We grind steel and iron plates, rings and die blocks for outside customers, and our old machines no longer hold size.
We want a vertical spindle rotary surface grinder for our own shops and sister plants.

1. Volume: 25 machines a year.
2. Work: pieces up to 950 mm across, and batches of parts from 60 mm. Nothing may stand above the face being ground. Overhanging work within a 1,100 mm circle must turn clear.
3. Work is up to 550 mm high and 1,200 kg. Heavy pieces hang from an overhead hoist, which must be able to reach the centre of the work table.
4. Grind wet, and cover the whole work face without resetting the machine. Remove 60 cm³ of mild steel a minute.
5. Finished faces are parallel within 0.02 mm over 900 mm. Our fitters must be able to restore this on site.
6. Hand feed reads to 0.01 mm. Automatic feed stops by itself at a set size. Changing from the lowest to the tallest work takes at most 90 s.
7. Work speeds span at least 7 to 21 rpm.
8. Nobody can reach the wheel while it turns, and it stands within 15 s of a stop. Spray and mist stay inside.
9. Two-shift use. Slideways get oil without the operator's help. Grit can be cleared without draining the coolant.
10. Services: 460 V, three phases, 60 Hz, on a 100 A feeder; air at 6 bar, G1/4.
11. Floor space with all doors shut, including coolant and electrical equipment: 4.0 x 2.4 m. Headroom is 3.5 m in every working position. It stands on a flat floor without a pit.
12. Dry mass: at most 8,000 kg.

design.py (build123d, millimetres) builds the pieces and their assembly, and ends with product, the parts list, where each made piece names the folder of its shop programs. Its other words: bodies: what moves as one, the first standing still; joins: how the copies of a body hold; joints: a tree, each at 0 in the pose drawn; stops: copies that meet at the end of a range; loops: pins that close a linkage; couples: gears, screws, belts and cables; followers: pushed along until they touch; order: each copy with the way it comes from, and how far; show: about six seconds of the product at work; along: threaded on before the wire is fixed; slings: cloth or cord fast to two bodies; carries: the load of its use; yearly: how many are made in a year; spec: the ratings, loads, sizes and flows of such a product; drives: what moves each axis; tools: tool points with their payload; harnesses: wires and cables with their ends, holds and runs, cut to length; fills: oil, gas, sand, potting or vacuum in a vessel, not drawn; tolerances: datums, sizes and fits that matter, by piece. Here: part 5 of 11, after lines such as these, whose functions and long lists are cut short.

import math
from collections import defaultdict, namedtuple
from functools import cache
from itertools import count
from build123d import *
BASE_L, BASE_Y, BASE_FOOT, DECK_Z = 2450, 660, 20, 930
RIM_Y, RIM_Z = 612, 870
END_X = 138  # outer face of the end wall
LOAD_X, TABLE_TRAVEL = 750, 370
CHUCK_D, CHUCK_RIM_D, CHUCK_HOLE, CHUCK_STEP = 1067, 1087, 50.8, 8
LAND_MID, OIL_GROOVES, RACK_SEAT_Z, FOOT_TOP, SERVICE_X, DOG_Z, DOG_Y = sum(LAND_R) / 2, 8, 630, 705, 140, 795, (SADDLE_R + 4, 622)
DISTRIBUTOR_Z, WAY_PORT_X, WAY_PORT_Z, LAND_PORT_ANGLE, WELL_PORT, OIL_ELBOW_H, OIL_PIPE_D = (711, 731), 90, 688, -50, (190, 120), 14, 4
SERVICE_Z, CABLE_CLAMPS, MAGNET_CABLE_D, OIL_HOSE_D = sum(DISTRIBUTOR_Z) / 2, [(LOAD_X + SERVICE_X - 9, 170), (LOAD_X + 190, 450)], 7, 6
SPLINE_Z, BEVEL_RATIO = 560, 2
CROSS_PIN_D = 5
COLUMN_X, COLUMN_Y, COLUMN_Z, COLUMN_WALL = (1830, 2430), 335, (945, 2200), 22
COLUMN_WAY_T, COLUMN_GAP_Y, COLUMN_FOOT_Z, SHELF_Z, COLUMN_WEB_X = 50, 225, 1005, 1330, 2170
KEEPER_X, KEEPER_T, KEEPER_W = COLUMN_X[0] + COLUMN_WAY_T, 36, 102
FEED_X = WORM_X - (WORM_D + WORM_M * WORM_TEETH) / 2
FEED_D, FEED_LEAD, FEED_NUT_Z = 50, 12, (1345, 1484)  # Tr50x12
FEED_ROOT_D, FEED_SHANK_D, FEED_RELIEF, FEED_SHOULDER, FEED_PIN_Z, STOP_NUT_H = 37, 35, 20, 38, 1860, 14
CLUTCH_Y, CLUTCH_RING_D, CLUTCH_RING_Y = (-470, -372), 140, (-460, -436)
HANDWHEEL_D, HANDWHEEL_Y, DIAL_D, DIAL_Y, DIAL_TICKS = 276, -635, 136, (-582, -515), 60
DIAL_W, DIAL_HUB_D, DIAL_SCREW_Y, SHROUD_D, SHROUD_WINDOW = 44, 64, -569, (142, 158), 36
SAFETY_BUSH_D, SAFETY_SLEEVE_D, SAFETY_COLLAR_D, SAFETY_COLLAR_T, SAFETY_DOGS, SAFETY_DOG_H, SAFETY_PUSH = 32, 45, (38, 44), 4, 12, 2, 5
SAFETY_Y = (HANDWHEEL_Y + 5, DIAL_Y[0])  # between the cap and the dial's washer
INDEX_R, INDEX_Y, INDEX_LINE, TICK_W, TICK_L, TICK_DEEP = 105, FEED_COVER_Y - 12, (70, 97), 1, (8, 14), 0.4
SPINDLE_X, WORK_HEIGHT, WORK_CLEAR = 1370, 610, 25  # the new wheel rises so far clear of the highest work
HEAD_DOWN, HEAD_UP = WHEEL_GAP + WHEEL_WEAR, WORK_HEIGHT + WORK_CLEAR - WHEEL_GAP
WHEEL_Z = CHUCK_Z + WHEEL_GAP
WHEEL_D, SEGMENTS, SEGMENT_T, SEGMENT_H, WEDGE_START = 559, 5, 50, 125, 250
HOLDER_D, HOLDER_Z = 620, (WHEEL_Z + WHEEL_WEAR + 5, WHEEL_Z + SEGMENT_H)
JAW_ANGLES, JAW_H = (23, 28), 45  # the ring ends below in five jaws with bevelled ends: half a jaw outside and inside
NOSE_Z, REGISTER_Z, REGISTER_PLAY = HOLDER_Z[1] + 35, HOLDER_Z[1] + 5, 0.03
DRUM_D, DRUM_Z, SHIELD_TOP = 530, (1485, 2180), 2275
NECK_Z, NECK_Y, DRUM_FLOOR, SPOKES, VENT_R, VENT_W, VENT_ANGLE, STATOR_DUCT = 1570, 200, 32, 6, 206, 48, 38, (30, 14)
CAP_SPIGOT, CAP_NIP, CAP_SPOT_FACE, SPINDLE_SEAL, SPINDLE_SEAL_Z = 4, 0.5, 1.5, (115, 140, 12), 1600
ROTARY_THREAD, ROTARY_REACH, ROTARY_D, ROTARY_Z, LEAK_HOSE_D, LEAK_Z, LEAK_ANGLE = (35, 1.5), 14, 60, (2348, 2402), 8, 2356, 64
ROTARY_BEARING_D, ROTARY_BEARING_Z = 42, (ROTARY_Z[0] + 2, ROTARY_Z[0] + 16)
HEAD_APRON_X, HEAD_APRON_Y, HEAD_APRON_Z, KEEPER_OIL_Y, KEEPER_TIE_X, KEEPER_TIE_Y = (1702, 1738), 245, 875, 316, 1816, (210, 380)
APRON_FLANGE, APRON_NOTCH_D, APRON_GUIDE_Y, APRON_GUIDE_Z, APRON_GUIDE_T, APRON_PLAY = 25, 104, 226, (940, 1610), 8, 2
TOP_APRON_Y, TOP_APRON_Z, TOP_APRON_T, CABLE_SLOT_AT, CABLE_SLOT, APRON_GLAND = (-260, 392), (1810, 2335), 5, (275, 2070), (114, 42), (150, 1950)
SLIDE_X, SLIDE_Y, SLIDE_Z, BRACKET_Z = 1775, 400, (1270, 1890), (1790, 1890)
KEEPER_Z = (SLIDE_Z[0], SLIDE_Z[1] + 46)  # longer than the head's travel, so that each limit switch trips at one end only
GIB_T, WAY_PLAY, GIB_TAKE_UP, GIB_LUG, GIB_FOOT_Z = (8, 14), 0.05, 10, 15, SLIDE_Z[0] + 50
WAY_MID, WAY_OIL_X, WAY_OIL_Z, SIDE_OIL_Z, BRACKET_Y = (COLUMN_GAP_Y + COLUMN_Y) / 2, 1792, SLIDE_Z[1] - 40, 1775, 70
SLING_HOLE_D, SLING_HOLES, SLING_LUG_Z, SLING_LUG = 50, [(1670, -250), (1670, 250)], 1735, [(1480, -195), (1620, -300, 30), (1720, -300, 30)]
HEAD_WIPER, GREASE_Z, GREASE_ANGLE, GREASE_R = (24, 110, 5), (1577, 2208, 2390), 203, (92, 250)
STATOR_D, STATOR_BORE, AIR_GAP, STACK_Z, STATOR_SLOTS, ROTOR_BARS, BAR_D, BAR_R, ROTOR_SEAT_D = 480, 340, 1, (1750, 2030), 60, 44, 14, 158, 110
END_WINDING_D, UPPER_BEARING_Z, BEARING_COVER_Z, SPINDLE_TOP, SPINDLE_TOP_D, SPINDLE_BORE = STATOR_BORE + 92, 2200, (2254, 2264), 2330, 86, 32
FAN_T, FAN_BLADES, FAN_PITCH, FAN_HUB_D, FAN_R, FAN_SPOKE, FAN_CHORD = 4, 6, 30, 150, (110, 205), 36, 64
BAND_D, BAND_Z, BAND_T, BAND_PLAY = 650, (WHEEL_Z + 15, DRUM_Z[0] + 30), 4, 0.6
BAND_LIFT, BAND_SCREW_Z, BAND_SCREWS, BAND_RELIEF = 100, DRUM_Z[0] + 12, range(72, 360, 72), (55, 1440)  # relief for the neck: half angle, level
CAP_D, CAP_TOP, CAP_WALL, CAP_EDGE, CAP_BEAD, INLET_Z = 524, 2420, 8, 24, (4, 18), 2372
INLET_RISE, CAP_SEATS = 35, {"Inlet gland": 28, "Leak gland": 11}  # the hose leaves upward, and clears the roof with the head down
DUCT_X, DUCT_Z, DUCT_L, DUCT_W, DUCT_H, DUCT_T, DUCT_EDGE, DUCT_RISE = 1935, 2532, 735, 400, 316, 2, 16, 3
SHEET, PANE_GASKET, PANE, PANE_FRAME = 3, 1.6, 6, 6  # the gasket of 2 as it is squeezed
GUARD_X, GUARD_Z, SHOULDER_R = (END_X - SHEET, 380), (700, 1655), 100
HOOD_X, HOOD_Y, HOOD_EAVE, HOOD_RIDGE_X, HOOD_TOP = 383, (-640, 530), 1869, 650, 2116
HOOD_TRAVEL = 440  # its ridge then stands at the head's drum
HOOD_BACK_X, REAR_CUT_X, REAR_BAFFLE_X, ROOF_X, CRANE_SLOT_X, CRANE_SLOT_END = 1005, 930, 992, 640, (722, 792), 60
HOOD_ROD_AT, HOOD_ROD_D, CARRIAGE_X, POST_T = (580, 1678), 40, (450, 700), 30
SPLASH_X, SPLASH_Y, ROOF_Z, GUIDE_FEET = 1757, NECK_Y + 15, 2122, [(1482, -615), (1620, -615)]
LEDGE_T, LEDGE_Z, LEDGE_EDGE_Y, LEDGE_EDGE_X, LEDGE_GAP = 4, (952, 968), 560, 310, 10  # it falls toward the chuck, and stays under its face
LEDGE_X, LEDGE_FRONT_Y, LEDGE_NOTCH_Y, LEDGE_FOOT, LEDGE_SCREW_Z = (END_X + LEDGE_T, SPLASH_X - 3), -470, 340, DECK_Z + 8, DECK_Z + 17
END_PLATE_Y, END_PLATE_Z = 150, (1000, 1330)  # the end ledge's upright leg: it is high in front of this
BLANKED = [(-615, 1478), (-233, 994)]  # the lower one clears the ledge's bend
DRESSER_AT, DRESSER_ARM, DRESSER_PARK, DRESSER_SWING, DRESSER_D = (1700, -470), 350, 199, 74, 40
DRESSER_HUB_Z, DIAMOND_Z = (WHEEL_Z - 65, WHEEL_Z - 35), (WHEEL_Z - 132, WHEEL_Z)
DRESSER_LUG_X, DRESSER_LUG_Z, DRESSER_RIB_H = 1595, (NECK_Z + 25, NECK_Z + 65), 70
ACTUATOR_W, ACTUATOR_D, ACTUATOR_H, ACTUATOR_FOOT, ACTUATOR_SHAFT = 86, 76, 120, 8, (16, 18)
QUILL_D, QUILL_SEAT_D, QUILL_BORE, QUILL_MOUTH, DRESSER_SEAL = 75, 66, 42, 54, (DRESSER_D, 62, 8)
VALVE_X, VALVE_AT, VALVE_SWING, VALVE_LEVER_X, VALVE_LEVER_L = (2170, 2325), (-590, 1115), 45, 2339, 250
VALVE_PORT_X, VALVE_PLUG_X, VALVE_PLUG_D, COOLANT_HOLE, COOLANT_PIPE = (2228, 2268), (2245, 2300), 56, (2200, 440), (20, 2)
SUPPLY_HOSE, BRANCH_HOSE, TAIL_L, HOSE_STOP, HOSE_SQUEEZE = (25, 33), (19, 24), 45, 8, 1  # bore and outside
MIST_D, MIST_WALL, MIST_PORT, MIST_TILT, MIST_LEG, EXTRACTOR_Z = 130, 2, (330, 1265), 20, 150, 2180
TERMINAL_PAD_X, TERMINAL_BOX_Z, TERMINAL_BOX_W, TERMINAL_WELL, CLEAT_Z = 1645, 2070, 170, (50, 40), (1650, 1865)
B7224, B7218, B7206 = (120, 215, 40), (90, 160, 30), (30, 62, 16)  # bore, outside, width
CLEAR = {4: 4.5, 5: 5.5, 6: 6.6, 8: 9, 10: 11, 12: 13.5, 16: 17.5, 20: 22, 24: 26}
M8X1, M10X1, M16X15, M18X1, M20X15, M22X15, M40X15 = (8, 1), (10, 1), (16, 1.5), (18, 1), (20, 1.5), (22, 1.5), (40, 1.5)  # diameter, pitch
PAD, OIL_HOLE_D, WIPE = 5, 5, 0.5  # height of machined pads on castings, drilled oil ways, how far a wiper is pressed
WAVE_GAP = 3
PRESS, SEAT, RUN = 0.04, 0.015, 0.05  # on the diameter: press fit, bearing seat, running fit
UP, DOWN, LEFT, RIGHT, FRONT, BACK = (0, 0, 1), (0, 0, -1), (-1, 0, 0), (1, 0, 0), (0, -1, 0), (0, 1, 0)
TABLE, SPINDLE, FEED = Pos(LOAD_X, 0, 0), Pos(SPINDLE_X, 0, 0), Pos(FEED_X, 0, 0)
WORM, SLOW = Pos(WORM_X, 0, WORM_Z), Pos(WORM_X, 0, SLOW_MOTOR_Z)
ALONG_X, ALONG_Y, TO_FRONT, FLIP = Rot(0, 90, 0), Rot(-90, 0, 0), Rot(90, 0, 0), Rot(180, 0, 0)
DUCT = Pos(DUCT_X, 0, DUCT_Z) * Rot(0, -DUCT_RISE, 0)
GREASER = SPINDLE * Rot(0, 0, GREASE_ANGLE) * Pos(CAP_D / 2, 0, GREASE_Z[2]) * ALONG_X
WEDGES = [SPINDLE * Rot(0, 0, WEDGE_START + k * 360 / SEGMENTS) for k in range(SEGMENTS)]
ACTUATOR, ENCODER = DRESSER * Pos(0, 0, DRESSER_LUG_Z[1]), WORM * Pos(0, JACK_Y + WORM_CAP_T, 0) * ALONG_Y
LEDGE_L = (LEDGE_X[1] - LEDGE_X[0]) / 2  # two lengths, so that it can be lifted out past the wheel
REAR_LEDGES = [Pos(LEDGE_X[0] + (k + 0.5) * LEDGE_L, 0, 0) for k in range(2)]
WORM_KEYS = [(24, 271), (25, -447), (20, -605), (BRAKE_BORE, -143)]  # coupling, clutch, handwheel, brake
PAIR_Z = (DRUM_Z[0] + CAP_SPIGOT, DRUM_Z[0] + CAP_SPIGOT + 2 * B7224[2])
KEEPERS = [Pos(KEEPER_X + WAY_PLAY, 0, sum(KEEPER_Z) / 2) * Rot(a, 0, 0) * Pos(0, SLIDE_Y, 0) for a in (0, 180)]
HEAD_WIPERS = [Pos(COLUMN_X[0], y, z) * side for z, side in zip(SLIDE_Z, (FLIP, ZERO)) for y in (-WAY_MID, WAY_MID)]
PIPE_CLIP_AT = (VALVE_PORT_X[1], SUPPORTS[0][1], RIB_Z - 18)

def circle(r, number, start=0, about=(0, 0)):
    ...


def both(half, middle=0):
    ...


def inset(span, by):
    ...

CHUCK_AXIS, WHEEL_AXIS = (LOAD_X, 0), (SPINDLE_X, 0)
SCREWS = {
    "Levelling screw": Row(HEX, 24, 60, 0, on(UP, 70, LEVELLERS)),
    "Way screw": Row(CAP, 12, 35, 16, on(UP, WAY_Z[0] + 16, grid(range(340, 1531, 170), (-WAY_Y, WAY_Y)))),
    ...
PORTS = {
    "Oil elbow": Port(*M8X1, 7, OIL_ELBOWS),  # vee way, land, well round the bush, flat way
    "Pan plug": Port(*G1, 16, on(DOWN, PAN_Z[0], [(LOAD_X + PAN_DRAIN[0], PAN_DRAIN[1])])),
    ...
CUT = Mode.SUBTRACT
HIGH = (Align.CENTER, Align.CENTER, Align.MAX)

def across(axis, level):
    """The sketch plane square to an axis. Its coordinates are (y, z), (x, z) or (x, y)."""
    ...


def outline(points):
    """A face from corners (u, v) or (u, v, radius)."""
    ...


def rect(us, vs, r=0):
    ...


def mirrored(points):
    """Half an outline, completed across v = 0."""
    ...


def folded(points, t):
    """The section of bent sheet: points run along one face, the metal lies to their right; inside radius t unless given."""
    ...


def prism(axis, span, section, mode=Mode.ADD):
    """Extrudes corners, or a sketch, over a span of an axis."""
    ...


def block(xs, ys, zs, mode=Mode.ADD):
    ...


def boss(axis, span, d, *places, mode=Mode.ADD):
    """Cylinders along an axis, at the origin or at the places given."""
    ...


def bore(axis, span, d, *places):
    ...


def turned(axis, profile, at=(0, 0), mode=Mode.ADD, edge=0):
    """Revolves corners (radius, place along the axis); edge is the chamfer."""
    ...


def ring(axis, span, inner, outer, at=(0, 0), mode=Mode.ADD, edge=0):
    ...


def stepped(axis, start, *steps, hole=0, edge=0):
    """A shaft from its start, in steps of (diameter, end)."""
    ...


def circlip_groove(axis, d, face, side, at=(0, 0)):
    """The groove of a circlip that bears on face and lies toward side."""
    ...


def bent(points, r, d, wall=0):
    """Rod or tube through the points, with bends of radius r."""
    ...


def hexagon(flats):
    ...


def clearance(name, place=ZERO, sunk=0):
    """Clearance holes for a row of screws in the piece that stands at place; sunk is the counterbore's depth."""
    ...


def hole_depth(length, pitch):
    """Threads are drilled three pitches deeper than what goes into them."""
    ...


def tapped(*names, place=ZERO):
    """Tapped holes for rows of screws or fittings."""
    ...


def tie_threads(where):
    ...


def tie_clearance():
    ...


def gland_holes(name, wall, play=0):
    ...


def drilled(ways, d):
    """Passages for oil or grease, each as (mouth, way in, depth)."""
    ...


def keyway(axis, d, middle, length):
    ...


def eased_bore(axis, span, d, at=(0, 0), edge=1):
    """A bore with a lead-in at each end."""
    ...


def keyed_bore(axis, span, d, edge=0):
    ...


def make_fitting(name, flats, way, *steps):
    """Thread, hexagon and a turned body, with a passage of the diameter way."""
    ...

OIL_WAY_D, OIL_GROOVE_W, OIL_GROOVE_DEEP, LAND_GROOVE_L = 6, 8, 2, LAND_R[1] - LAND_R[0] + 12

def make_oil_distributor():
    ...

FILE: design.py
def make_clutch_hub():
    with BuildPart() as hub:
        stepped("Y", -424.8, (105, -405), (40, CLUTCH_Y[1]), hole=25.1)
        block(both(6), (-400, -375), (16, 23))
    return hub.part


def make_clutch_rotor():
    with BuildPart() as rotor:
        boss("Y", (CLUTCH_Y[0], -425), 110)
        boss("Y", inset(CLUTCH_RING_Y, -8), CLUTCH_RING_D - 8)
        for y in CLUTCH_RING_Y:
            boss("Y", both(6, y), CLUTCH_RING_D)
        keyed_bore("Y", (CLUTCH_Y[0], -425), 25)
    return rotor.part


def dial_blank():
    back, front = DIAL_Y[1], DIAL_Y[0] + WAVE_GAP  # a wave washer lies before it
    with BuildPart() as dial:
        turned("Y", [(10 + RUN, back), (DIAL_D / 2, back), (DIAL_D / 2, back - DIAL_W, 6), (DIAL_HUB_D / 2, back - DIAL_W),
                     (DIAL_HUB_D / 2, front), (10 + RUN, front)], edge=0.5)
    return dial.part


def make_feed_dial():
    with BuildPart() as dial:
        add(dial_blank())
        for step, long in zip((1, 5), TICK_L):  # a tick is 0.005 mm
            with Locations(*[Rot(0, k * 360 / DIAL_TICKS, 0) * Pos(0, DIAL_Y[1], DIAL_D / 2) for k in range(0, DIAL_TICKS, step)]):
                Box(TICK_W, 2 * long, 2 * TICK_DEEP, mode=CUT)
        bore("Z", (0, DIAL_HUB_D / 2), SCREWS["Dial screw"].d, (0, DIAL_SCREW_Y))  # M8, in line with the zero, so that it is locked through the gap
    return dial.part


def handwheel_blank():
    r, y, nose, dish, back = HANDWHEEL_D / 2, HANDWHEEL_Y, SAFETY_Y[0] + 1, SAFETY_Y[1] - SAFETY_PUSH - 7, SAFETY_Y[1] - SAFETY_PUSH
    with BuildPart() as wheel:
        turned("Y", [(0, back), (72, back, 10), (r - 18, y + 13, 4), (r, y + 13, 12), (r, y - 13, 12), (r - 26, y - 13, 12), (r - 26, y + 6, 8),
                     (70, dish, 8), (50, dish, 7), (46, nose, 5), (0, nose)])
    return wheel.part


def make_handwheel():
    with BuildPart() as wheel:
        add(handwheel_blank())
        eased_bore("Y", (HANDWHEEL_Y, SAFETY_Y[1] - SAFETY_PUSH), SAFETY_SLEEVE_D - PRESS)
    return wheel.part


def face_dogs(span, start):
    with BuildSketch(across("Y", span[0])) as dogs:
        with PolarLocations((SAFETY_BUSH_D + SAFETY_COLLAR_D[1]) / 4, SAFETY_DOGS, start):
            Rectangle(5, 4)
    extrude(dogs.sketch, amount=span[1] - span[0], dir=BACK)


def make_safety_bush():
    """Keyed on the worm shaft. The handwheel runs free on it, so that the rapid motor doesn't spin the wheel."""
    front, back = inset(SAFETY_Y, SAFETY_COLLAR_T)
    with BuildPart() as bush:
        stepped("Y", SAFETY_Y[0], (SAFETY_COLLAR_D[0], front), (SAFETY_BUSH_D - RUN, back), (SAFETY_COLLAR_D[1], SAFETY_Y[1]))
        face_dogs((back - SAFETY_DOG_H, back), 0)
        keyed_bore("Y", SAFETY_Y, WORM_KEYS[2][0])
    return bush.part


def make_safety_sleeve():
    """In the handwheel's hub. Pushed in against the unit's spring, its dogs take the bush along."""
    front, back = inset(SAFETY_Y, SAFETY_COLLAR_T)
    root = back - SAFETY_PUSH - SAFETY_DOG_H
    with BuildPart() as sleeve:
        ring("Y", (SAFETY_Y[0] + 1, root), SAFETY_BUSH_D, SAFETY_SLEEVE_D)
        bore("Y", (SAFETY_Y[0], front), SAFETY_COLLAR_D[0] + 1)
        face_dogs((root, root + SAFETY_DOG_H), 180 / SAFETY_DOGS)
    return sleeve.part


def make_handwheel_cap():
    with BuildPart() as cap:
        turned("Y", [(0, HANDWHEEL_Y + 5), (32, HANDWHEEL_Y + 5), (32, HANDWHEEL_Y - 11, 4), (0, HANDWHEEL_Y - 11)])
        clearance("Handwheel screw", WORM, sunk=11)
    return cap.part


# ======== Head ========
def gib_section(foot=SLIDE_Z[0], top=SLIDE_Z[1]):
    face, taper = -COLUMN_Y - WAY_PLAY, (GIB_T[1] - GIB_T[0]) / (SLIDE_Z[1] - SLIDE_Z[0])
    return [(face, foot), (face, top), *[(face - GIB_T[0] - taper * (z - SLIDE_Z[0]), z) for z in (top, foot)]]


def head_casting():
    """The head with its machined faces and seats, before it is drilled."""
    foot, top = DRUM_Z
    neck, band, floor = (NECK_Z, SLIDE_Z[1]), (BAND_D - BAND_PLAY) / 2, foot + DRUM_FLOOR
    seal, lip, seal_top = SPINDLE_SEAL[1] / 2, SPINDLE_SEAL[0] / 2 + 1.5, SPINDLE_SEAL_Z + SPINDLE_SEAL[2]
    with BuildPart() as head:
        turned("Z", [(0, foot), (band, foot), (band, foot + 26), (DRUM_D / 2, foot + 30, 8), (DRUM_D / 2, top), (0, top)], WHEEL_AXIS)
        prism("X", (SPINDLE_X, TERMINAL_PAD_X), rect(both(TERMINAL_BOX_W / 2), both(TERMINAL_BOX_W / 2, TERMINAL_BOX_Z), 8))
        bore("X", (SPINDLE_X, TERMINAL_PAD_X), TERMINAL_WELL[0], (0, TERMINAL_BOX_Z))
        prism("X", (SPINDLE_X, SLIDE_X), rect(both(NECK_Y), neck, 25))  # neck, slide and bracket
        block((SLIDE_X, KEEPER_X + WAY_PLAY), both(SLIDE_Y), SLIDE_Z)
        block((COLUMN_X[0], KEEPER_X + 1), both(COLUMN_Y + WAY_PLAY), SLIDE_Z, CUT)
        block((COLUMN_X[0] - 22, KEEPER_X + 1), both(NECK_Y - 40), (SLIDE_Z[0], BRACKET_Z[0]), CUT)
        block((COLUMN_X[0] - PAD, KEEPER_X + 1), both(COLUMN_GAP_Y - 5), (SLIDE_Z[0], BRACKET_Z[0]), CUT)
        prism("X", (COLUMN_X[0], KEEPER_X + 1), gib_section(), CUT)
        prism("Z", both(10, SLING_LUG_Z), mirrored(SLING_LUG))
        bore("Z", both(10, SLING_LUG_Z), SLING_HOLE_D, *SLING_HOLES)
        (x, y), half, root = DRESSER_AT, ACTUATOR_W / 2 + 2, 15 - NECK_Y  # the dresser's lug and its rib
        prism("Z", DRESSER_LUG_Z, [(DRESSER_LUG_X, root), (x + 28, root), (x + half, y + half), (x + half, y - half, 10), (x - half, y - half, 10), (DRESSER_LUG_X, y + 60, 20)])
        prism("X", both(10, DRESSER_LUG_X + 25), [(root, DRESSER_LUG_Z[1]), (root, DRESSER_LUG_Z[1] + DRESSER_RIB_H), (y + 80, DRESSER_LUG_Z[1])])
        prism("Z", BRACKET_Z, mirrored([(COLUMN_X[0], -BRACKET_Y), (FEED_X + 65, -BRACKET_Y, 45)]))
        prism("X", (SPINDLE_X + DRUM_D / 2, SLIDE_X), rect(both(178), inset(neck, 22), 12), CUT)
        prism("Z", (neck[1] - 25, neck[1]), rect((1660, 1750), both(90), 25), CUT)  # core hole
        turned("Z", [(0, foot), (B7224[1] / 2, foot), (B7224[1] / 2, PAIR_Z[1]), (100, PAIR_Z[1]), (100, SPINDLE_SEAL_Z), (seal, SPINDLE_SEAL_Z),
                     (seal, seal_top), (lip, seal_top), (lip, seal_top + 12), (135, seal_top + 4, 10), (140, floor, 8),
                     (STATOR_D / 2 + 3, floor, 12), (STATOR_D / 2 + 3, STACK_Z[0] - 25), (STATOR_D / 2 - 7, STACK_Z[0] - 15), (STATOR_D / 2 - 7, STACK_Z[0]),
                     (STATOR_D / 2, STACK_Z[0]), (STATOR_D / 2, top), (0, top)], WHEEL_AXIS, CUT)
        with BuildSketch() as spokes:  # carry the bearing housing; the grease way runs in the front one
            with Locations(WHEEL_AXIS), PolarLocations(185, SPOKES, 180 / SPOKES):
                Rectangle(130, 20)
        prism("Z", (floor - 10, SPINDLE_SEAL_Z), spokes.sketch)
        with BuildSketch() as vents:  # air and water leave downward, in the lee of the wheel plate
            with Locations(WHEEL_AXIS), PolarLocations(0, SPOKES):
                SlotArc(Edge.make_circle(VENT_R, start_angle=-VENT_ANGLE / 2, end_angle=VENT_ANGLE / 2), VENT_W)
        prism("Z", (foot, floor), vents.sketch, CUT)
    return head.part


HEAD_THREADS = ("Keeper screw", "Gib screw", "Bearing cap screw", "Shield screw", "Band screw", "Terminal box screw", "Cleat screw", "Head wiper screw",
                "Head oiler screw", "Head elbow", "Grease nipple", "Tie screw", "Head apron screw", "Top apron screw", "Actuator screw")
HEAD_OIL_WAYS = [(seat.position, -seat.z_axis.direction, deep) for seat, deep in zip(PORTS["Head elbow"].seats, (58, 43, 50, 43))] + [
    ((COLUMN_X[0], y, WAY_OIL_Z), LEFT, COLUMN_X[0] - WAY_OIL_X + 3) for y in both(WAY_MID)]
HEAD_GREASE_WAY = ((SPINDLE_X, -DRUM_D / 2, GREASE_Z[0]), BACK, 170)
HEAD_GROOVES = [rect(both(4, y), (SLIDE_Z[0] + 40, WAY_OIL_Z + 6), 3.5) for y in both(WAY_MID)]


def make_head():
    with BuildPart() as head:
        add(head_casting())
        bore("Z", BRACKET_Z, FEED_SHANK_D, (FEED_X, 0))
        bore("Z", (BRACKET_Z[0], BRACKET_Z[0] + FEED_SHOULDER), FEED_D + 2, (FEED_X, 0))
        bore("Y", both(BRACKET_Y), 8, (FEED_X, FEED_PIN_Z))
        bore("Y", (STATOR_D / 2 - 1, DRUM_D / 2), 8, (SPINDLE_X, sum(STACK_Z) / 2))  # for the stator's pin
        bore("Z", DRESSER_LUG_Z, QUILL_SEAT_D, DRESSER_AT)
        for groove in HEAD_GROOVES:
            prism("X", (COLUMN_X[0] - OIL_GROOVE_DEEP, COLUMN_X[0]), groove, CUT)
        drilled([*HEAD_OIL_WAYS, HEAD_GREASE_WAY], OIL_HOLE_D)
        tapped(*HEAD_THREADS)
    return head.part


def make_way_wiper():
    """Its lip lies on the way at x = 0."""
    wide, long, thick = HEAD_WIPER
    with BuildPart() as wiper:
        prism("Y", both(long / 2), [(-wide, 0), (-3, 0), (0.3, thick + 2), (0.3, thick + 3), (-7, thick), (-wide, thick)])
        clearance("Head wiper screw", HEAD_WIPERS[0])
    return wiper.part


KEEPER_HALF, KEEPER_TRACK, KEEPER_OIL_Z = (KEEPER_Z[1] - KEEPER_Z[0]) / 2, KEEPER_OIL_Y - SLIDE_Y, 272
KEEPER_OIL_WAYS = [way for end in (1, -1) for way in (((KEEPER_T / 2, KEEPER_TRACK, end * KEEPER_HALF), (0, 0, -end), KEEPER_HALF - KEEPER_OIL_Z + 3),
                                                      ((0, KEEPER_TRACK, end * KEEPER_OIL_Z), RIGHT, KEEPER_T / 2 + 3))]
KEEPER_GROOVE_Z = (14, KEEPER_OIL_Z + 16)


def make_keeper():  # both ends are alike, so that it fits either side; the upper one takes the oil
    with BuildPart() as keeper:
        block((0, KEEPER_T), (-KEEPER_W, 0), both(KEEPER_HALF))
        with BuildSketch(across("X", 0)):
            with Locations(*[(KEEPER_TRACK, z) for z in both(sum(KEEPER_GROOVE_Z) / 2)]):
                SlotCenterToCenter(KEEPER_GROOVE_Z[1] - KEEPER_GROOVE_Z[0], OIL_GROOVE_W, rotation=90)
        extrude(amount=OIL_GROOVE_DEEP, mode=CUT)
        drilled(KEEPER_OIL_WAYS, OIL_HOLE_D)
        for place in KEEPERS:
            tapped("Keeper elbow", place=place)
        clearance("Keeper screw", KEEPERS[0])
    return keeper.part


KEEPER_OUTLETS, UNION_H, UNION_GRIP = [(SERVICE_X + 2, y, DISTRIBUTOR_Z[1] + 12) for y in (37, -37)], 20, 9


def make_head_oiler():
    """A distributor with two more outlets on top, for the keepers."""
    outlets, top = [p[:2] for p in KEEPER_OUTLETS], KEEPER_OUTLETS[0][2]
    with BuildPart() as unit:
        add(make_oil_distributor())
        boss("Z", (DISTRIBUTOR_Z[1], top), 11, *outlets)
        bore("Z", (top - UNION_GRIP, top), OIL_PIPE_D, *outlets)
        bore("Z", (SERVICE_Z, top), 2.5, *outlets)
        bore("Y", both(40), 4, (SERVICE_X, SERVICE_Z))
    return unit.part


def make_gib():  # two washers under its lug are ground down to take up wear
    width, lug = inset((COLUMN_X[0], KEEPER_X), 1), SLIDE_Z[1] + GIB_TAKE_UP
    with BuildPart() as gib:
        prism("X", width, gib_section(GIB_FOOT_Z, lug))
        block(width, (-385, -COLUMN_Y - WAY_PLAY), (lug, lug + GIB_LUG))
        bore("Y", (-SLIDE_Y, -COLUMN_Y), 16, (sum(width) / 2, SIDE_OIL_Z + GIB_TAKE_UP / 2))  # oil
        clearance("Gib screw")
    return gib.part


SPINDLE_SEATS = [(B7224[0] + SEAT, (PAIR_Z[0], PAIR_Z[1] - 1)), (ROTOR_SEAT_D + PRESS, (STACK_Z[0], STACK_Z[1] - 1)),
                 (B7218[0] + SEAT, (UPPER_BEARING_Z, UPPER_BEARING_Z + B7218[2] - 1))]
SPINDLE_THREADS = [(d, (span[1], span[1] + long)) for (_, span), d, long in zip(SPINDLE_SEATS, (B7224[0], 105, B7218[0]), (27, 25, 22))]  # pitch 2
LABYRINTH_D, FLANGE_TOP = (212, 228), NOSE_Z + 35


def make_spindle():
    steps = [(120 - RUN, NOSE_Z), (260, FLANGE_TOP)]
    for shoulder, (seat, span), (thread, (_, end)) in zip((148, SPINDLE_SEAL[0], 102), SPINDLE_SEATS, SPINDLE_THREADS):
        steps += [(shoulder, span[0]), (seat, span[1]), (thread, end)]
    with BuildPart() as spindle:
        stepped("Z", NOSE_Z - 15, *steps, (SPINDLE_TOP_D, SPINDLE_TOP), edge=1)
        bore("Z", (NOSE_Z - 15, SPINDLE_TOP), SPINDLE_BORE)
        bore("Z", (SPINDLE_TOP - hole_depth(ROTARY_REACH, ROTARY_THREAD[1]), SPINDLE_TOP), ROTARY_THREAD[0])  # M35x1.5, for the rotary union
        ring("Z", (FLANGE_TOP, FLANGE_TOP + 13), *LABYRINTH_D)
        for d, (z, _) in SPINDLE_THREADS:  # reliefs
            ring("Z", (z - 1, z + 3), d - 3, d + 8, mode=CUT)
        keyway("Z", ROTOR_SEAT_D, sum(STACK_Z) / 2, 200)
        tapped("Nose screw", "Fan screw", place=SPINDLE)
    return spindle.part


def make_bearing_cap():  # its spigot clamps the outer rings, and its flange stays clear of the head
    with BuildPart() as cap:
        stepped("Z", FLANGE_TOP + 3, (350, DRUM_Z[0] - CAP_NIP), (B7224[1] - RUN, PAIR_Z[0]), hole=149)
        ring("Z", (FLANGE_TOP, FLANGE_TOP + 15), *inset(LABYRINTH_D, -2), mode=CUT)
        bore("Z", (PAIR_Z[0] - 4, PAIR_Z[0]), 196)
        clearance("Bearing cap screw", SPINDLE, sunk=14)
    return cap.part


def make_stator_core():
    with BuildPart() as core:
        with BuildSketch(Plane.XY.offset(STACK_Z[0])):
            Circle((STATOR_D + 2 * PRESS) / 2)
            Circle(STATOR_BORE / 2, mode=CUT)
            with PolarLocations(STATOR_BORE / 2 + 20, STATOR_SLOTS):
                Rectangle(36, 10, mode=CUT)
            with PolarLocations(STATOR_BORE / 2, STATOR_SLOTS):
                Rectangle(6, 3, mode=CUT)
            with PolarLocations(STATOR_D / 2 - 16, 30):
                SlotOverall(*STATOR_DUCT, rotation=90, mode=CUT)  # air ducts
            with Locations((0, STATOR_D / 2)):
                Rectangle(8.1, 22, mode=CUT)  # for the pin that takes the torque
        extrude(amount=STACK_Z[1] - STACK_Z[0])
    return core.part


def make_stator_winding():  # ten poles
    straight = inset(STACK_Z, -15)
    with BuildPart() as winding:
        with BuildSketch(Plane.XY.offset(straight[0])):
            with PolarLocations(STATOR_BORE / 2 + 20, STATOR_SLOTS):
                Rectangle(35.9, 9.9)
        extrude(amount=straight[1] - straight[0])
        for end in ((straight[0] - 60, straight[0]), (straight[1], straight[1] + 60)):
            ring("Z", end, STATOR_BORE + 3, END_WINDING_D)
    return winding.part


def make_rotor_core():
    with BuildPart() as core:
        boss("Z", STACK_Z, STATOR_BORE - 2 * AIR_GAP)
        keyed_bore("Z", STACK_Z, ROTOR_SEAT_D)
        bore("Z", STACK_Z, BAR_D + 0.1, *circle(BAR_R, ROTOR_BARS))
        bore("Z", STACK_Z, 45, *circle(100, 8, 22.5))
    return core.part


@cache
def make_rotor_bar():
    with BuildPart() as bar:
        boss("Z", inset(STACK_Z, -20), BAR_D)
    return bar.part


def make_rotor_ring():
    with BuildPart() as end:
        ring("Z", (0, 20), 2 * BAR_R - 40, 2 * BAR_R + 20)
        bore("Z", (0, 20), BAR_D + 0.1, *circle(BAR_R, ROTOR_BARS))
    return end.part


def shield_casting():
    """The shield as turned, before it is drilled."""
    foot, r, hub, web = DRUM_Z[1], DRUM_D / 2, 105, both(10, GREASE_Z[1])
    with BuildPart() as shield:
        turned("Z", [(52, foot), (hub, foot), (hub, web[0], 6), (228, web[0], 6), (228, foot - 6), ((STATOR_D - RUN) / 2, foot - 6), ((STATOR_D - RUN) / 2, foot),
                     (r, foot), (r, SHIELD_TOP, 3), (234, SHIELD_TOP), (234, web[1], 6), (hub, web[1], 6), (hub, BEARING_COVER_Z[0]), (B7218[1] / 2, BEARING_COVER_Z[0]),
                     (B7218[1] / 2, UPPER_BEARING_Z - 4), (52, UPPER_BEARING_Z - 4)])
        bore("Z", inset(web, -8), 100, *circle(168, 6))  # cooling air
    return shield.part


def greased(r, z):
    """A place under the grease cup, about the spindle."""
    return (*circle(r, 1, GREASE_ANGLE)[0], z)


SHIELD_GREASE_WAYS = [(greased(DRUM_D / 2, GREASE_Z[1]), greased(-1, 0), DRUM_D / 2 - GREASE_R[0])] + [
    (greased(r, z), DOWN, z - GREASE_Z[1] + 3) for r, z in zip(GREASE_R, (BEARING_COVER_Z[0], SHIELD_TOP))]
SHIELD_EYES = circle(250, 2, 75)  # M16, for eye bolts


def make_top_shield():
    with BuildPart() as shield:
        add(shield_casting())
        drilled(SHIELD_GREASE_WAYS, OIL_HOLE_D)
        bore("Z", (BEARING_COVER_Z[0] - 4, BEARING_COVER_Z[0]), 20, greased(GREASE_R[0] - 6, 0)[:2])  # lets the grease onto the bearing
        bore("Z", (SHIELD_TOP - 34, SHIELD_TOP), 16, *SHIELD_EYES)
        clearance("Shield screw", SPINDLE, sunk=70)
        tapped("Bearing cover screw", "Air cap screw", "Grease plug", place=SPINDLE)
    return shield.part


def make_bearing_cover():
    with BuildPart() as cover:
        ring("Z", BEARING_COVER_Z, SPINDLE_TOP_D + 1, 210)
        clearance("Bearing cover screw", SPINDLE)
    return cover.part

def make_fan():  # blows down through the motor
    plate, tilt = (SPINDLE_TOP, SPINDLE_TOP + FAN_T), math.radians(FAN_PITCH)
    bend = -FAN_SPOKE / 2 - 2 * FAN_T
    blade = Plane.YZ.offset(FAN_R[0]) * outline(folded([(FAN_SPOKE / 2, SPINDLE_TOP), (bend, SPINDLE_TOP),
                                                        (bend - FAN_CHORD * math.cos(tilt), SPINDLE_TOP - FAN_CHORD * math.sin(tilt))], FAN_T))
    with BuildPart() as fan:
        boss("Z", plate, FAN_HUB_D)
        for k in range(FAN_BLADES):
            turn = Rot(0, 0, k * 360 / FAN_BLADES)
            prism("Z", plate, turn * outline(rect((0, FAN_R[0]), both(FAN_SPOKE / 2))))
            extrude(turn * blade, FAN_R[1] - FAN_R[0], dir=turn.x_axis.direction)
        bore("Z", plate, SPINDLE_BORE + 4)
        clearance("Fan screw", SPINDLE)
    return fan.part


def make_wheel_plate():  # its spigot centres the holder ring; the two are balanced as a set
    with BuildPart() as plate:
        stepped("Z", HOLDER_Z[1], (WHEEL_D - REGISTER_PLAY, REGISTER_Z), (HOLDER_D, NOSE_Z), hole=120)
        clearance("Nose screw", SPINDLE)
        clearance("Holder screw", SPINDLE, sunk=14)
    return plate.part


def jaw_gaps():
    """The outlines of the notches between the jaws, by which coolant and swarf are flung out."""
    outer, inner = [Vector(circle(d / 2, 1, 180 / SEGMENTS - a)[0]) for d, a in zip((HOLDER_D, WHEEL_D), JAW_ANGLES)]
    mouth, root = outer + (outer - inner) * 0.6, inner - (outer - inner) * 0.6
    corners = mirrored([(root.X, root.Y), (mouth.X, mouth.Y), (HOLDER_D / 2 + 30, mouth.Y)])
    return [[tuple(Vector(p).rotate(Axis.Z, WEDGE_START + (k + 0.5) * 360 / SEGMENTS))[:2] for p in corners] for k in range(SEGMENTS)]


def make_holder_ring():
    with BuildPart() as holder:
        ring("Z", (HOLDER_Z[0], REGISTER_Z), WHEEL_D, HOLDER_D)
        for gap in jaw_gaps():
            prism("Z", (HOLDER_Z[0], HOLDER_Z[0] + JAW_H), gap, CUT)
        clearance("Wedge screw", SPINDLE, sunk=24)
        tapped("Holder screw", place=SPINDLE)
    return holder.part


def wedge_section(inner, outer):
    """Wider toward the axis: drawn outward, it presses two segments apart and against the ring."""
    half = lambda r: 18 + (WHEEL_D / 2 - r) * math.tan(math.radians(20))
    return mirrored([(inner, -half(inner)), (outer, -half(outer))])


@cache
def make_wedge():
    with BuildPart() as wedge:
        prism("Z", inset(HOLDER_Z, 1), wedge_section(218, 274))
        tapped("Wedge screw", place=WEDGES[0])
    return wedge.part


@cache
def make_segment():
    span = (WHEEL_Z, WHEEL_Z + SEGMENT_H)
    with BuildPart() as segment:
        revolve(Plane.XZ * outline(rect((WHEEL_D / 2 - SEGMENT_T, WHEEL_D / 2), span)), Axis.Z, 360 / SEGMENTS)
        for a in (0, 360 / SEGMENTS):
            prism("Z", span, Rot(0, 0, a) * outline(wedge_section(200, 290)), CUT)
    return segment.part


def make_wheel_guard():
    with BuildPart() as band:
        ring("Z", BAND_Z, BAND_D, BAND_D + 2 * BAND_T)
        block((0, BAND_D), both(0.25), BAND_Z, CUT)  # seam
        half, level = BAND_RELIEF
        revolve(Rot(0, 0, -half) * (Plane.XZ * outline(rect(both(2 * BAND_T, BAND_D / 2), (level, BAND_Z[1])))), Axis.Z, 2 * half, mode=CUT)
        for seat in SCREWS["Band screw"].seats:  # slots: it stands right up, clear of the wedge screws, and is let down over low work
            with BuildSketch(Plane(SPINDLE.inverse() * seat * Pos(BAND_LIFT / 2, 0, 1))):
                SlotOverall(BAND_LIFT + SCREWS["Band screw"].d, CLEAR[10])
            extrude(amount=-8, mode=CUT)
    return band.part


def make_head_apron():  # shuts the splash wall's cut-out under the neck at every height; its flanges keep it straight
    (edge, back), side, shoulder = HEAD_APRON_X, HEAD_APRON_Y, NECK_Z - 12
    with BuildPart() as apron:
        prism("Z", (HEAD_APRON_Z, shoulder), folded([(back - APRON_FLANGE, side), (back, side), (back, -side), (back - APRON_FLANGE, -side)], SHEET))
        prism("Y", both(side - 10), folded([(edge, NECK_Z), (back, NECK_Z), (back, shoulder)], SHEET))
        bore("X", HEAD_APRON_X, APRON_NOTCH_D, (0, SPLINE_Z + HEAD_DOWN))  # comes down over the splined shaft's boot
        clearance("Head apron screw")
    return apron.part


def make_top_apron():  # stands on the slide's face, and shuts the cut-out over the neck
    (front, rear), (foot, top), face, neck = TOP_APRON_Y, TOP_APRON_Z, (SLIDE_X - TOP_APRON_T, SLIDE_X), NECK_Y + 4
    with BuildPart() as apron:
        prism("X", face, [(front, foot, 6), (-neck, foot, 6), (-neck, SLIDE_Z[1] + 3, 20), (neck, SLIDE_Z[1] + 3, 20), (neck, foot, 6), (rear, foot, 6),
                          (rear, top, 20), (front, top, 20)])
        with BuildSketch(across("X", face[0])) as slot:  # the spindle's cable rides with the apron, and passes clear of the edge
            with Locations(CABLE_SLOT_AT):
                SlotOverall(*CABLE_SLOT)
        extrude(slot.sketch, TOP_APRON_T, mode=CUT)
        gland_holes("Apron gland", TOP_APRON_T)
        clearance("Top apron screw")
        tie_threads("apron")
    return apron.part


def air_cap_casting():
    """Covers the fan, and flows from its round nose up into the duct."""
    mouth, r = SPINDLE.inverse() * DUCT, CAP_D / 2
    side = lambda wall: [(r - wall, SHIELD_TOP + wall, 3), (r - wall, CAP_TOP - wall, CAP_EDGE - wall)]
    throat = lambda wall: Plane.YZ * outline(side(wall) + [(-p[0], *p[1:]) for p in side(wall)[::-1]])
    outlet = lambda wall: mouth * (Plane.YZ * outline(rect(both(DUCT_W / 2 - wall), both(DUCT_H / 2 - wall), DUCT_EDGE - wall)))
    with BuildPart() as cap:
        extrude(outlet(-CAP_BEAD[0]), -CAP_BEAD[1])  # the bead that the duct butts against
        for wall, mode in ((0, Mode.ADD), (CAP_WALL, CUT)):
            revolve(Plane.YZ * outline([(0, SHIELD_TOP + wall), *side(wall), (0, CAP_TOP - wall)]), Axis.Z, 180, mode=mode)
            loft([throat(wall), outlet(wall)], ruled=True, mode=mode)
            extrude(outlet(max(wall, DUCT_T)), 28, mode=mode)  # spigot
            boss("Z", (SHIELD_TOP, SHIELD_TOP + 60), CAP_D - 12 - 4 * wall, mode=mode)  # collar
        for a in (120, 240):  # two screws stand in niches, the third inside
            revolve(Rot(0, 0, a - 7) * (Plane.XZ * outline([(226, SHIELD_TOP + 4), *side(4), (226, CAP_TOP - 4)])), Axis.Z, 14)
            prism("Z", (SHIELD_TOP + 20 + CAP_SPOT_FACE, CAP_TOP + 1), Rot(0, 0, a) * outline(rect((234, 290), both(20), 8)), CUT)
        boss("Z", (SHIELD_TOP, SHIELD_TOP + 60), 38, (246, 0))
        bore("Z", (SHIELD_TOP + 20, SHIELD_TOP + 60), 20, (246, 0))
        boss("Z", (SHIELD_TOP, GREASE_Z[2] + 10), 22, greased(GREASE_R[1] - 2, 0)[:2])  # for the grease way
        for name, deep in CAP_SEATS.items():
            with Locations(SPINDLE.inverse() * PORTS[name].seats[0]):
                Cylinder(PORTS[name].d / 2 + 5, deep, align=HIGH)
    return cap.part


CAP_GREASE_WAY = (greased(GREASE_R[1], SHIELD_TOP), UP, GREASE_Z[2] - SHIELD_TOP)


def make_air_cap():
    with BuildPart() as cap:
        add(air_cap_casting())
        with Locations(SPINDLE.inverse() * GREASER):
            Cylinder(M10X1[0] / 2, 16, align=HIGH, mode=CUT)
        drilled([CAP_GREASE_WAY], OIL_HOLE_D)
        for name, deep in CAP_SEATS.items():  # tapped through
            with Locations(SPINDLE.inverse() * PORTS[name].seats[0]):
                Cylinder(PORTS[name].d / 2, deep, align=HIGH, mode=CUT)
        clearance("Air cap screw", SPINDLE, sunk=CAP_SPOT_FACE)
        tapped("Duct screw", place=SPINDLE)
    return cap.part


INLET_TAIL_Y, LEAK_PORT_Y = ROTARY_D / 2 + 10 + TAIL_L, ROTARY_D / 2 + 12


def make_rotary_union():
    """Rides on its rotor's bearings and is joined to the cap by hoses only, so that its face seal runs true wherever the cap stands."""
    with BuildPart() as union:
        stepped("Z", ROTARY_Z[0], (ROTARY_D, ROTARY_Z[1]), edge=1)
        boss("Y", (0, INLET_TAIL_Y - TAIL_L), 30, (0, INLET_Z))
        boss("Y", (0, INLET_TAIL_Y), BRANCH_HOSE[0], (0, INLET_Z))
        bore("Y", (0, INLET_TAIL_Y), 15, (0, INLET_Z))
        with Locations(Rot(0, 0, LEAK_ANGLE) * Pos(0, LEAK_PORT_Y, LEAK_Z) * ALONG_Y):  # what passes a worn seal leaves here, and not through the motor
            Cylinder(7, 20, align=HIGH)
            Cylinder(LEAK_HOSE_D / 2, 10, align=HIGH, mode=CUT)
        bore("Z", (ROTARY_Z[0], INLET_Z + 12), 30 + RUN)
        bore("Z", inset(ROTARY_BEARING_Z, -RUN), ROTARY_BEARING_D + RUN)
    return union.part


def make_union_rotor():
    seat = SPINDLE_TOP + FAN_T
    with BuildPart() as rotor:
        stepped("Z", SPINDLE_TOP - ROTARY_REACH, (ROTARY_THREAD[0], seat), (30, INLET_Z - 9))
        prism("Z", (seat, ROTARY_Z[0] - 0.2), hexagon(41))
        boss("Z", ROTARY_BEARING_Z, ROTARY_BEARING_D)  # its ball bearings
        bore("Z", (SPINDLE_TOP - ROTARY_REACH, INLET_Z), 22)
    return rotor.part


NOZZLE_RUN = [(VALVE_X[0] + 10, *VALVE_AT), (1710, *VALVE_AT), (1680, -555, 1105)], 44, *COOLANT_PIPE


def make_nozzle_pipe():  # aimed at the wheel's rim from outside the swing and the dresser's way
    with BuildPart() as pipe:
        bent(*NOZZLE_RUN)
    return pipe.part


def make_supply_tail():
    """Its socket squeezes the hose on the nipple."""
    with BuildPart() as tail:
        add(make_fitting("Supply tail", 38, 21, (37, HOSE_STOP), (SUPPLY_HOSE[0], TAIL_L)))
        ring("Z", (5, TAIL_L - 4), SUPPLY_HOSE[1] - HOSE_SQUEEZE, 37)
    return tail.part


def make_supply_hose():  # from the pump, behind the base, through it over the chuck motor, and up to the valve
    start, finish = [tuple((seat * Pos(0, 0, HOSE_STOP)).position) for seat in PORTS["Supply tail"].seats]
    (x, _, z), (hole_x, hole_z), behind = PIPE_CLIP_AT, COOLANT_HOLE, BASE_Y + 220
    with BuildPart() as supply:
        bent([start, (975, *start[1:]), (1110, behind, start[2]), (hole_x, behind, hole_z), (hole_x, 540, hole_z), (x, 100, z), (x, finish[1], z), finish],
             110, SUPPLY_HOSE[1], (SUPPLY_HOSE[1] - SUPPLY_HOSE[0]) / 2)
    return supply.part


def make_pipe_clip():
    """DIN 3016."""
    with BuildPart() as clip:
        ring("Y", both(7.5), SUPPLY_HOSE[1] - HOSE_SQUEEZE, 36)
        block((0, 36), both(7.5), (16.5, 18))
        clearance("Pipe clip screw", Pos(PIPE_CLIP_AT))
    return clip.part


def make_grease_cup():
    with BuildPart() as cup:
        turned("Z", [(0, -8), (5, -8), (5, 6), (14, 8), (14, 22, 4), (0, 22)])
        prism("Z", (0, 6), hexagon(14))
        turned("Z", [(0, -8), (2, -8), (2, 9), (12, 11), (12, 19), (0, 19)], mode=CUT)
    return cup.part


def make_duct_half():
    w, h = DUCT_W / 2, DUCT_H / 2
    with BuildPart() as half:
        prism("X", (0, DUCT_L), folded([(0, -h), (-w, -h, DUCT_EDGE - DUCT_T), (-w, h, DUCT_EDGE - DUCT_T), (0, h)], DUCT_T))
        clearance("Duct screw", DUCT)
    return half.part


def make_duct_flange():
    face = (DUCT_L, DUCT_L + 4)
    with BuildPart() as flange:
        prism("X", face, rect(both(DUCT_W / 2 + 25), both(DUCT_H / 2 + 16), 4))
        with BuildSketch() as grille:
            with GridLocations(96, 25, 4, 12):
                SlotOverall(91, 20)
        prism("X", face, grille.sketch, CUT)
    return flange.part


# ======== Dresser, about its own shaft. It rides on the head, and sweeps clear of the swing when the table is out ========
CARRIAGE_BUSH = (HOOD_ROD_D + RUN, 44, 40)  # the dresser turns in the same bushes that the hood's carriage slides on
QUILL_Z, DRESSER_TOP = (DRESSER_HUB_Z[1] + 0.3, DRESSER_LUG_Z[1] - 1), DRESSER_LUG_Z[1] - 2
DRESSER_CLIP_Z, DRESSER_PIN_Z = DRESSER_TOP - 22, DRESSER_TOP - 8
DRESSER_BUSH_Z = (DRESSER_HUB_Z[1] + 10, DRESSER_CLIP_Z - CARRIAGE_BUSH[2])


def make_dresser_quill():
    with BuildPart() as quill:
        stepped("Z", QUILL_Z[0], (QUILL_D, DRESSER_LUG_Z[0]), (QUILL_SEAT_D + 2 * PRESS, QUILL_Z[1]), edge=1)
        bore("Z", QUILL_Z, QUILL_BORE)
        bore("Z", (QUILL_Z[0], DRESSER_BUSH_Z[0] + CARRIAGE_BUSH[2]), CARRIAGE_BUSH[1])
        bore("Z", (QUILL_Z[0], DRESSER_BUSH_Z[0]), DRESSER_SEAL[1])
        bore("Z", (DRESSER_BUSH_Z[1], QUILL_Z[1]), CARRIAGE_BUSH[1])
        bore("Z", (DRESSER_CLIP_Z, QUILL_Z[1]), QUILL_MOUTH)
    return quill.part


def make_dresser_shaft():
    with BuildPart() as shaft:
        stepped("Z", DRESSER_HUB_Z[0] + 1, (DRESSER_D - RUN, DRESSER_TOP), edge=1)
        circlip_groove("Z", DRESSER_D, DRESSER_CLIP_Z, 1)
        bore("Z", (DRESSER_TOP - ACTUATOR_SHAFT[1], DRESSER_TOP), ACTUATOR_SHAFT[0])
        bore("Y", both(DRESSER_D), 8, (0, sum(DRESSER_HUB_Z) / 2))
        bore("Y", both(DRESSER_D), CROSS_PIN_D, (0, DRESSER_PIN_Z))
    return shaft.part


def make_dresser_arm():
    with BuildPart() as arm:
        prism("Z", DRESSER_HUB_Z, mirrored([(-35, -35, 30), (20, -35, 30), (DRESSER_ARM + 20, -20, 12)]))
        bore("Z", DRESSER_HUB_Z, DRESSER_D)
        bore("Y", both(35), 8, (0, sum(DRESSER_HUB_Z) / 2))
        bore("Z", DRESSER_HUB_Z, M22X15[0], (DRESSER_ARM, 0))  # M22x1.5
    return arm.part


def make_diamond():
    """Its holder is screwed up by the square as the segments wear, and locked by a nut."""
    (foot, tip), r = DIAMOND_Z, M22X15[0] / 2
    with BuildPart() as diamond:
        turned("Z", [(0, foot + 12), (r, foot + 12), (r, tip - 12), (1, tip), (0, tip)])
        block(both(7), both(7), (foot, foot + 12))
    return diamond.part


def make_dresser_actuator():
    with BuildPart() as actuator:
        prism("Z", (0, ACTUATOR_FOOT), rect(both(ACTUATOR_W / 2), both(ACTUATOR_W / 2), 8))
        stepped("Z", ACTUATOR_FOOT, (ACTUATOR_D, ACTUATOR_H - 12), (ACTUATOR_D - 6, ACTUATOR_H), edge=2)
        boss("Y", (0, ACTUATOR_D / 2 + 14), 15, (0, ACTUATOR_H - 25))
        bore("Z", (0, 30), ACTUATOR_SHAFT[0])
        clearance("Actuator screw", ACTUATOR)
    return actuator.part


def make_actuator_shaft():
    seat, (d, reach) = DRESSER_LUG_Z[1], ACTUATOR_SHAFT
    with BuildPart() as shaft:
        stepped("Z", seat - reach, (d - RUN, seat + 30), edge=0.5)
        bore("Y", both(d), CROSS_PIN_D, (0, DRESSER_PIN_Z))
    return shaft.part


# ======== Fixed guards ========
def make_end_guard():
    with BuildPart() as guard:
        prism("Y", both(BASE_Y - SHEET), folded([(GUARD_X[0], GUARD_Z[0]), (GUARD_X[0], GUARD_Z[1], SHOULDER_R - SHEET), (GUARD_X[1], GUARD_Z[1])], SHEET))
        for side in (-1, 1):  # its apron hangs between the base's wings
            block(GUARD_X, (side * (RIM_Y - 3), side * BASE_Y), (GUARD_Z[0], DECK_Z + 2), CUT)
        clearance("End guard screw")
        clearance("Valve box screw")
        clearance("Blanking screw")
    return guard.part


def rim_edge(by):
    """The inner edge of the end guard's front rim, moved toward the opening."""
    return [(185 + by, DECK_Z + 2), (185 + by, 1060), (172 + by, 1076), (172 + by, 1624 - by, 65 - by), (GUARD_X[1], 1624 - by)]


def make_guard_rim():
    with BuildPart() as rim:
        prism("Y", (-BASE_Y, SHEET - BASE_Y), [*rim_edge(0), (GUARD_X[1], GUARD_Z[1]), (GUARD_X[0], GUARD_Z[1], SHOULDER_R), (GUARD_X[0], DECK_Z + 2)])
    return rim.part


def make_rim_seal():  # a baffle in the overlap; the hood slides in 1 behind it
    with BuildPart() as seal:
        prism("Y", (SHEET - BASE_Y, HOOD_Y[0] - 1), rim_edge(8) + rim_edge(-10)[::-1])
    return seal.part


def make_rear_guard():
    with BuildPart() as guard:
        prism("X", (GUARD_X[0], SPLASH_X + SHEET), folded([(618, ROOF_Z), (BASE_Y, ROOF_Z), (BASE_Y, DECK_Z), (618, DECK_Z)], SHEET))
        prism("Y", (600, BASE_Y), [(100, DECK_Z), (150, DECK_Z), (150, DECK_Z + 8), (GUARD_X[0], DECK_Z + 8), (GUARD_X[0], GUARD_Z[1], SHOULDER_R),
                                   (REAR_CUT_X, GUARD_Z[1], 5), (REAR_CUT_X, ROOF_Z), (100, ROOF_Z)], CUT)
        bore("Y", (650, BASE_Y), MIST_D - 6, MIST_PORT)
        for name in ("Guard foot screw", "Ledge screw", "Roof screw", "Rod post screw", "Cylinder bracket screw", "Lock screw"):
            clearance(name)
        tie_clearance()
    return guard.part


@cache
def make_rear_ledge():
    """Covers the guard's foot, and sheds coolant and swarf into the trough."""
    wall = BASE_Y - SHEET
    with BuildPart() as ledge:
        prism("X", both(LEDGE_L / 2 - 0.5), folded([(LEDGE_EDGE_Y, DECK_Z + 1), (LEDGE_EDGE_Y, LEDGE_Z[0]), (wall, LEDGE_Z[1]), (wall, LEDGE_FOOT)], LEDGE_T))
        tapped("Ledge screw", place=REAR_LEDGES[0])
    return ledge.part


def make_end_ledge():
    """The same along the end guard, where it rises as a splash plate that takes the wheel's grit. The chuck runs into its bay at the loading end."""
    face = END_X + LEDGE_T
    fall = math.degrees(math.atan2(LEDGE_Z[1] - LEDGE_Z[0], LEDGE_EDGE_X - face))
    with BuildPart() as ledge:
        prism("Y", (LEDGE_FRONT_Y, LEDGE_EDGE_Y - 4), folded([(face, END_PLATE_Z[1]), (face, LEDGE_Z[1]), (LEDGE_EDGE_X, LEDGE_Z[0]), (LEDGE_EDGE_X, DECK_Z + 1)], LEDGE_T))
        block((END_X, face), (END_PLATE_Y, LEDGE_EDGE_Y), END_PLATE_Z, CUT)
        bore("X", (END_X, face), 20, BLANKED[1])
        with BuildSketch(Plane(Pos(face, 0, LEDGE_Z[1]) * Rot(0, fall, 0))) as bay:
            with Locations((LOAD_X - face, 0)):
                Circle(CHUCK_RIM_D / 2 + LEDGE_GAP)
                Rectangle(2 * (LOAD_X - LEDGE_EDGE_X + 20), CHUCK_RIM_D)
                Rectangle(2 * LOAD_X, 2 * LEDGE_NOTCH_Y, mode=Mode.INTERSECT)
        extrude(bay.sketch, 40, both=True, mode=CUT)
    return ledge.part


def make_rear_baffle():  # shuts the gap between the rear guard and the hood's back; the carriage passes its notch
    edge, wall, top, notch = HOOD_Y[1] + 4, BASE_Y - SHEET, ROOF_Z - 2 * SHEET, both(34, HOOD_ROD_AT[1])
    with BuildPart() as baffle:
        prism("X", (REAR_BAFFLE_X, REAR_BAFFLE_X + SHEET), [(edge, 1590), (wall, 1590), (wall, top), (edge, top), (edge, notch[1]),
                                                            (HOOD_ROD_AT[0] + 34, notch[1], 4), (HOOD_ROD_AT[0] + 34, notch[0], 4), (edge, notch[0])])
    return baffle.part


def make_drip_ledge():
    with BuildPart() as ledge:
        prism("X", (GUARD_X[1], HOOD_BACK_X + HOOD_TRAVEL), folded([(BASE_Y - SHEET, 1586), (510, 1586), (510, 1620)], SHEET))
    return ledge.part
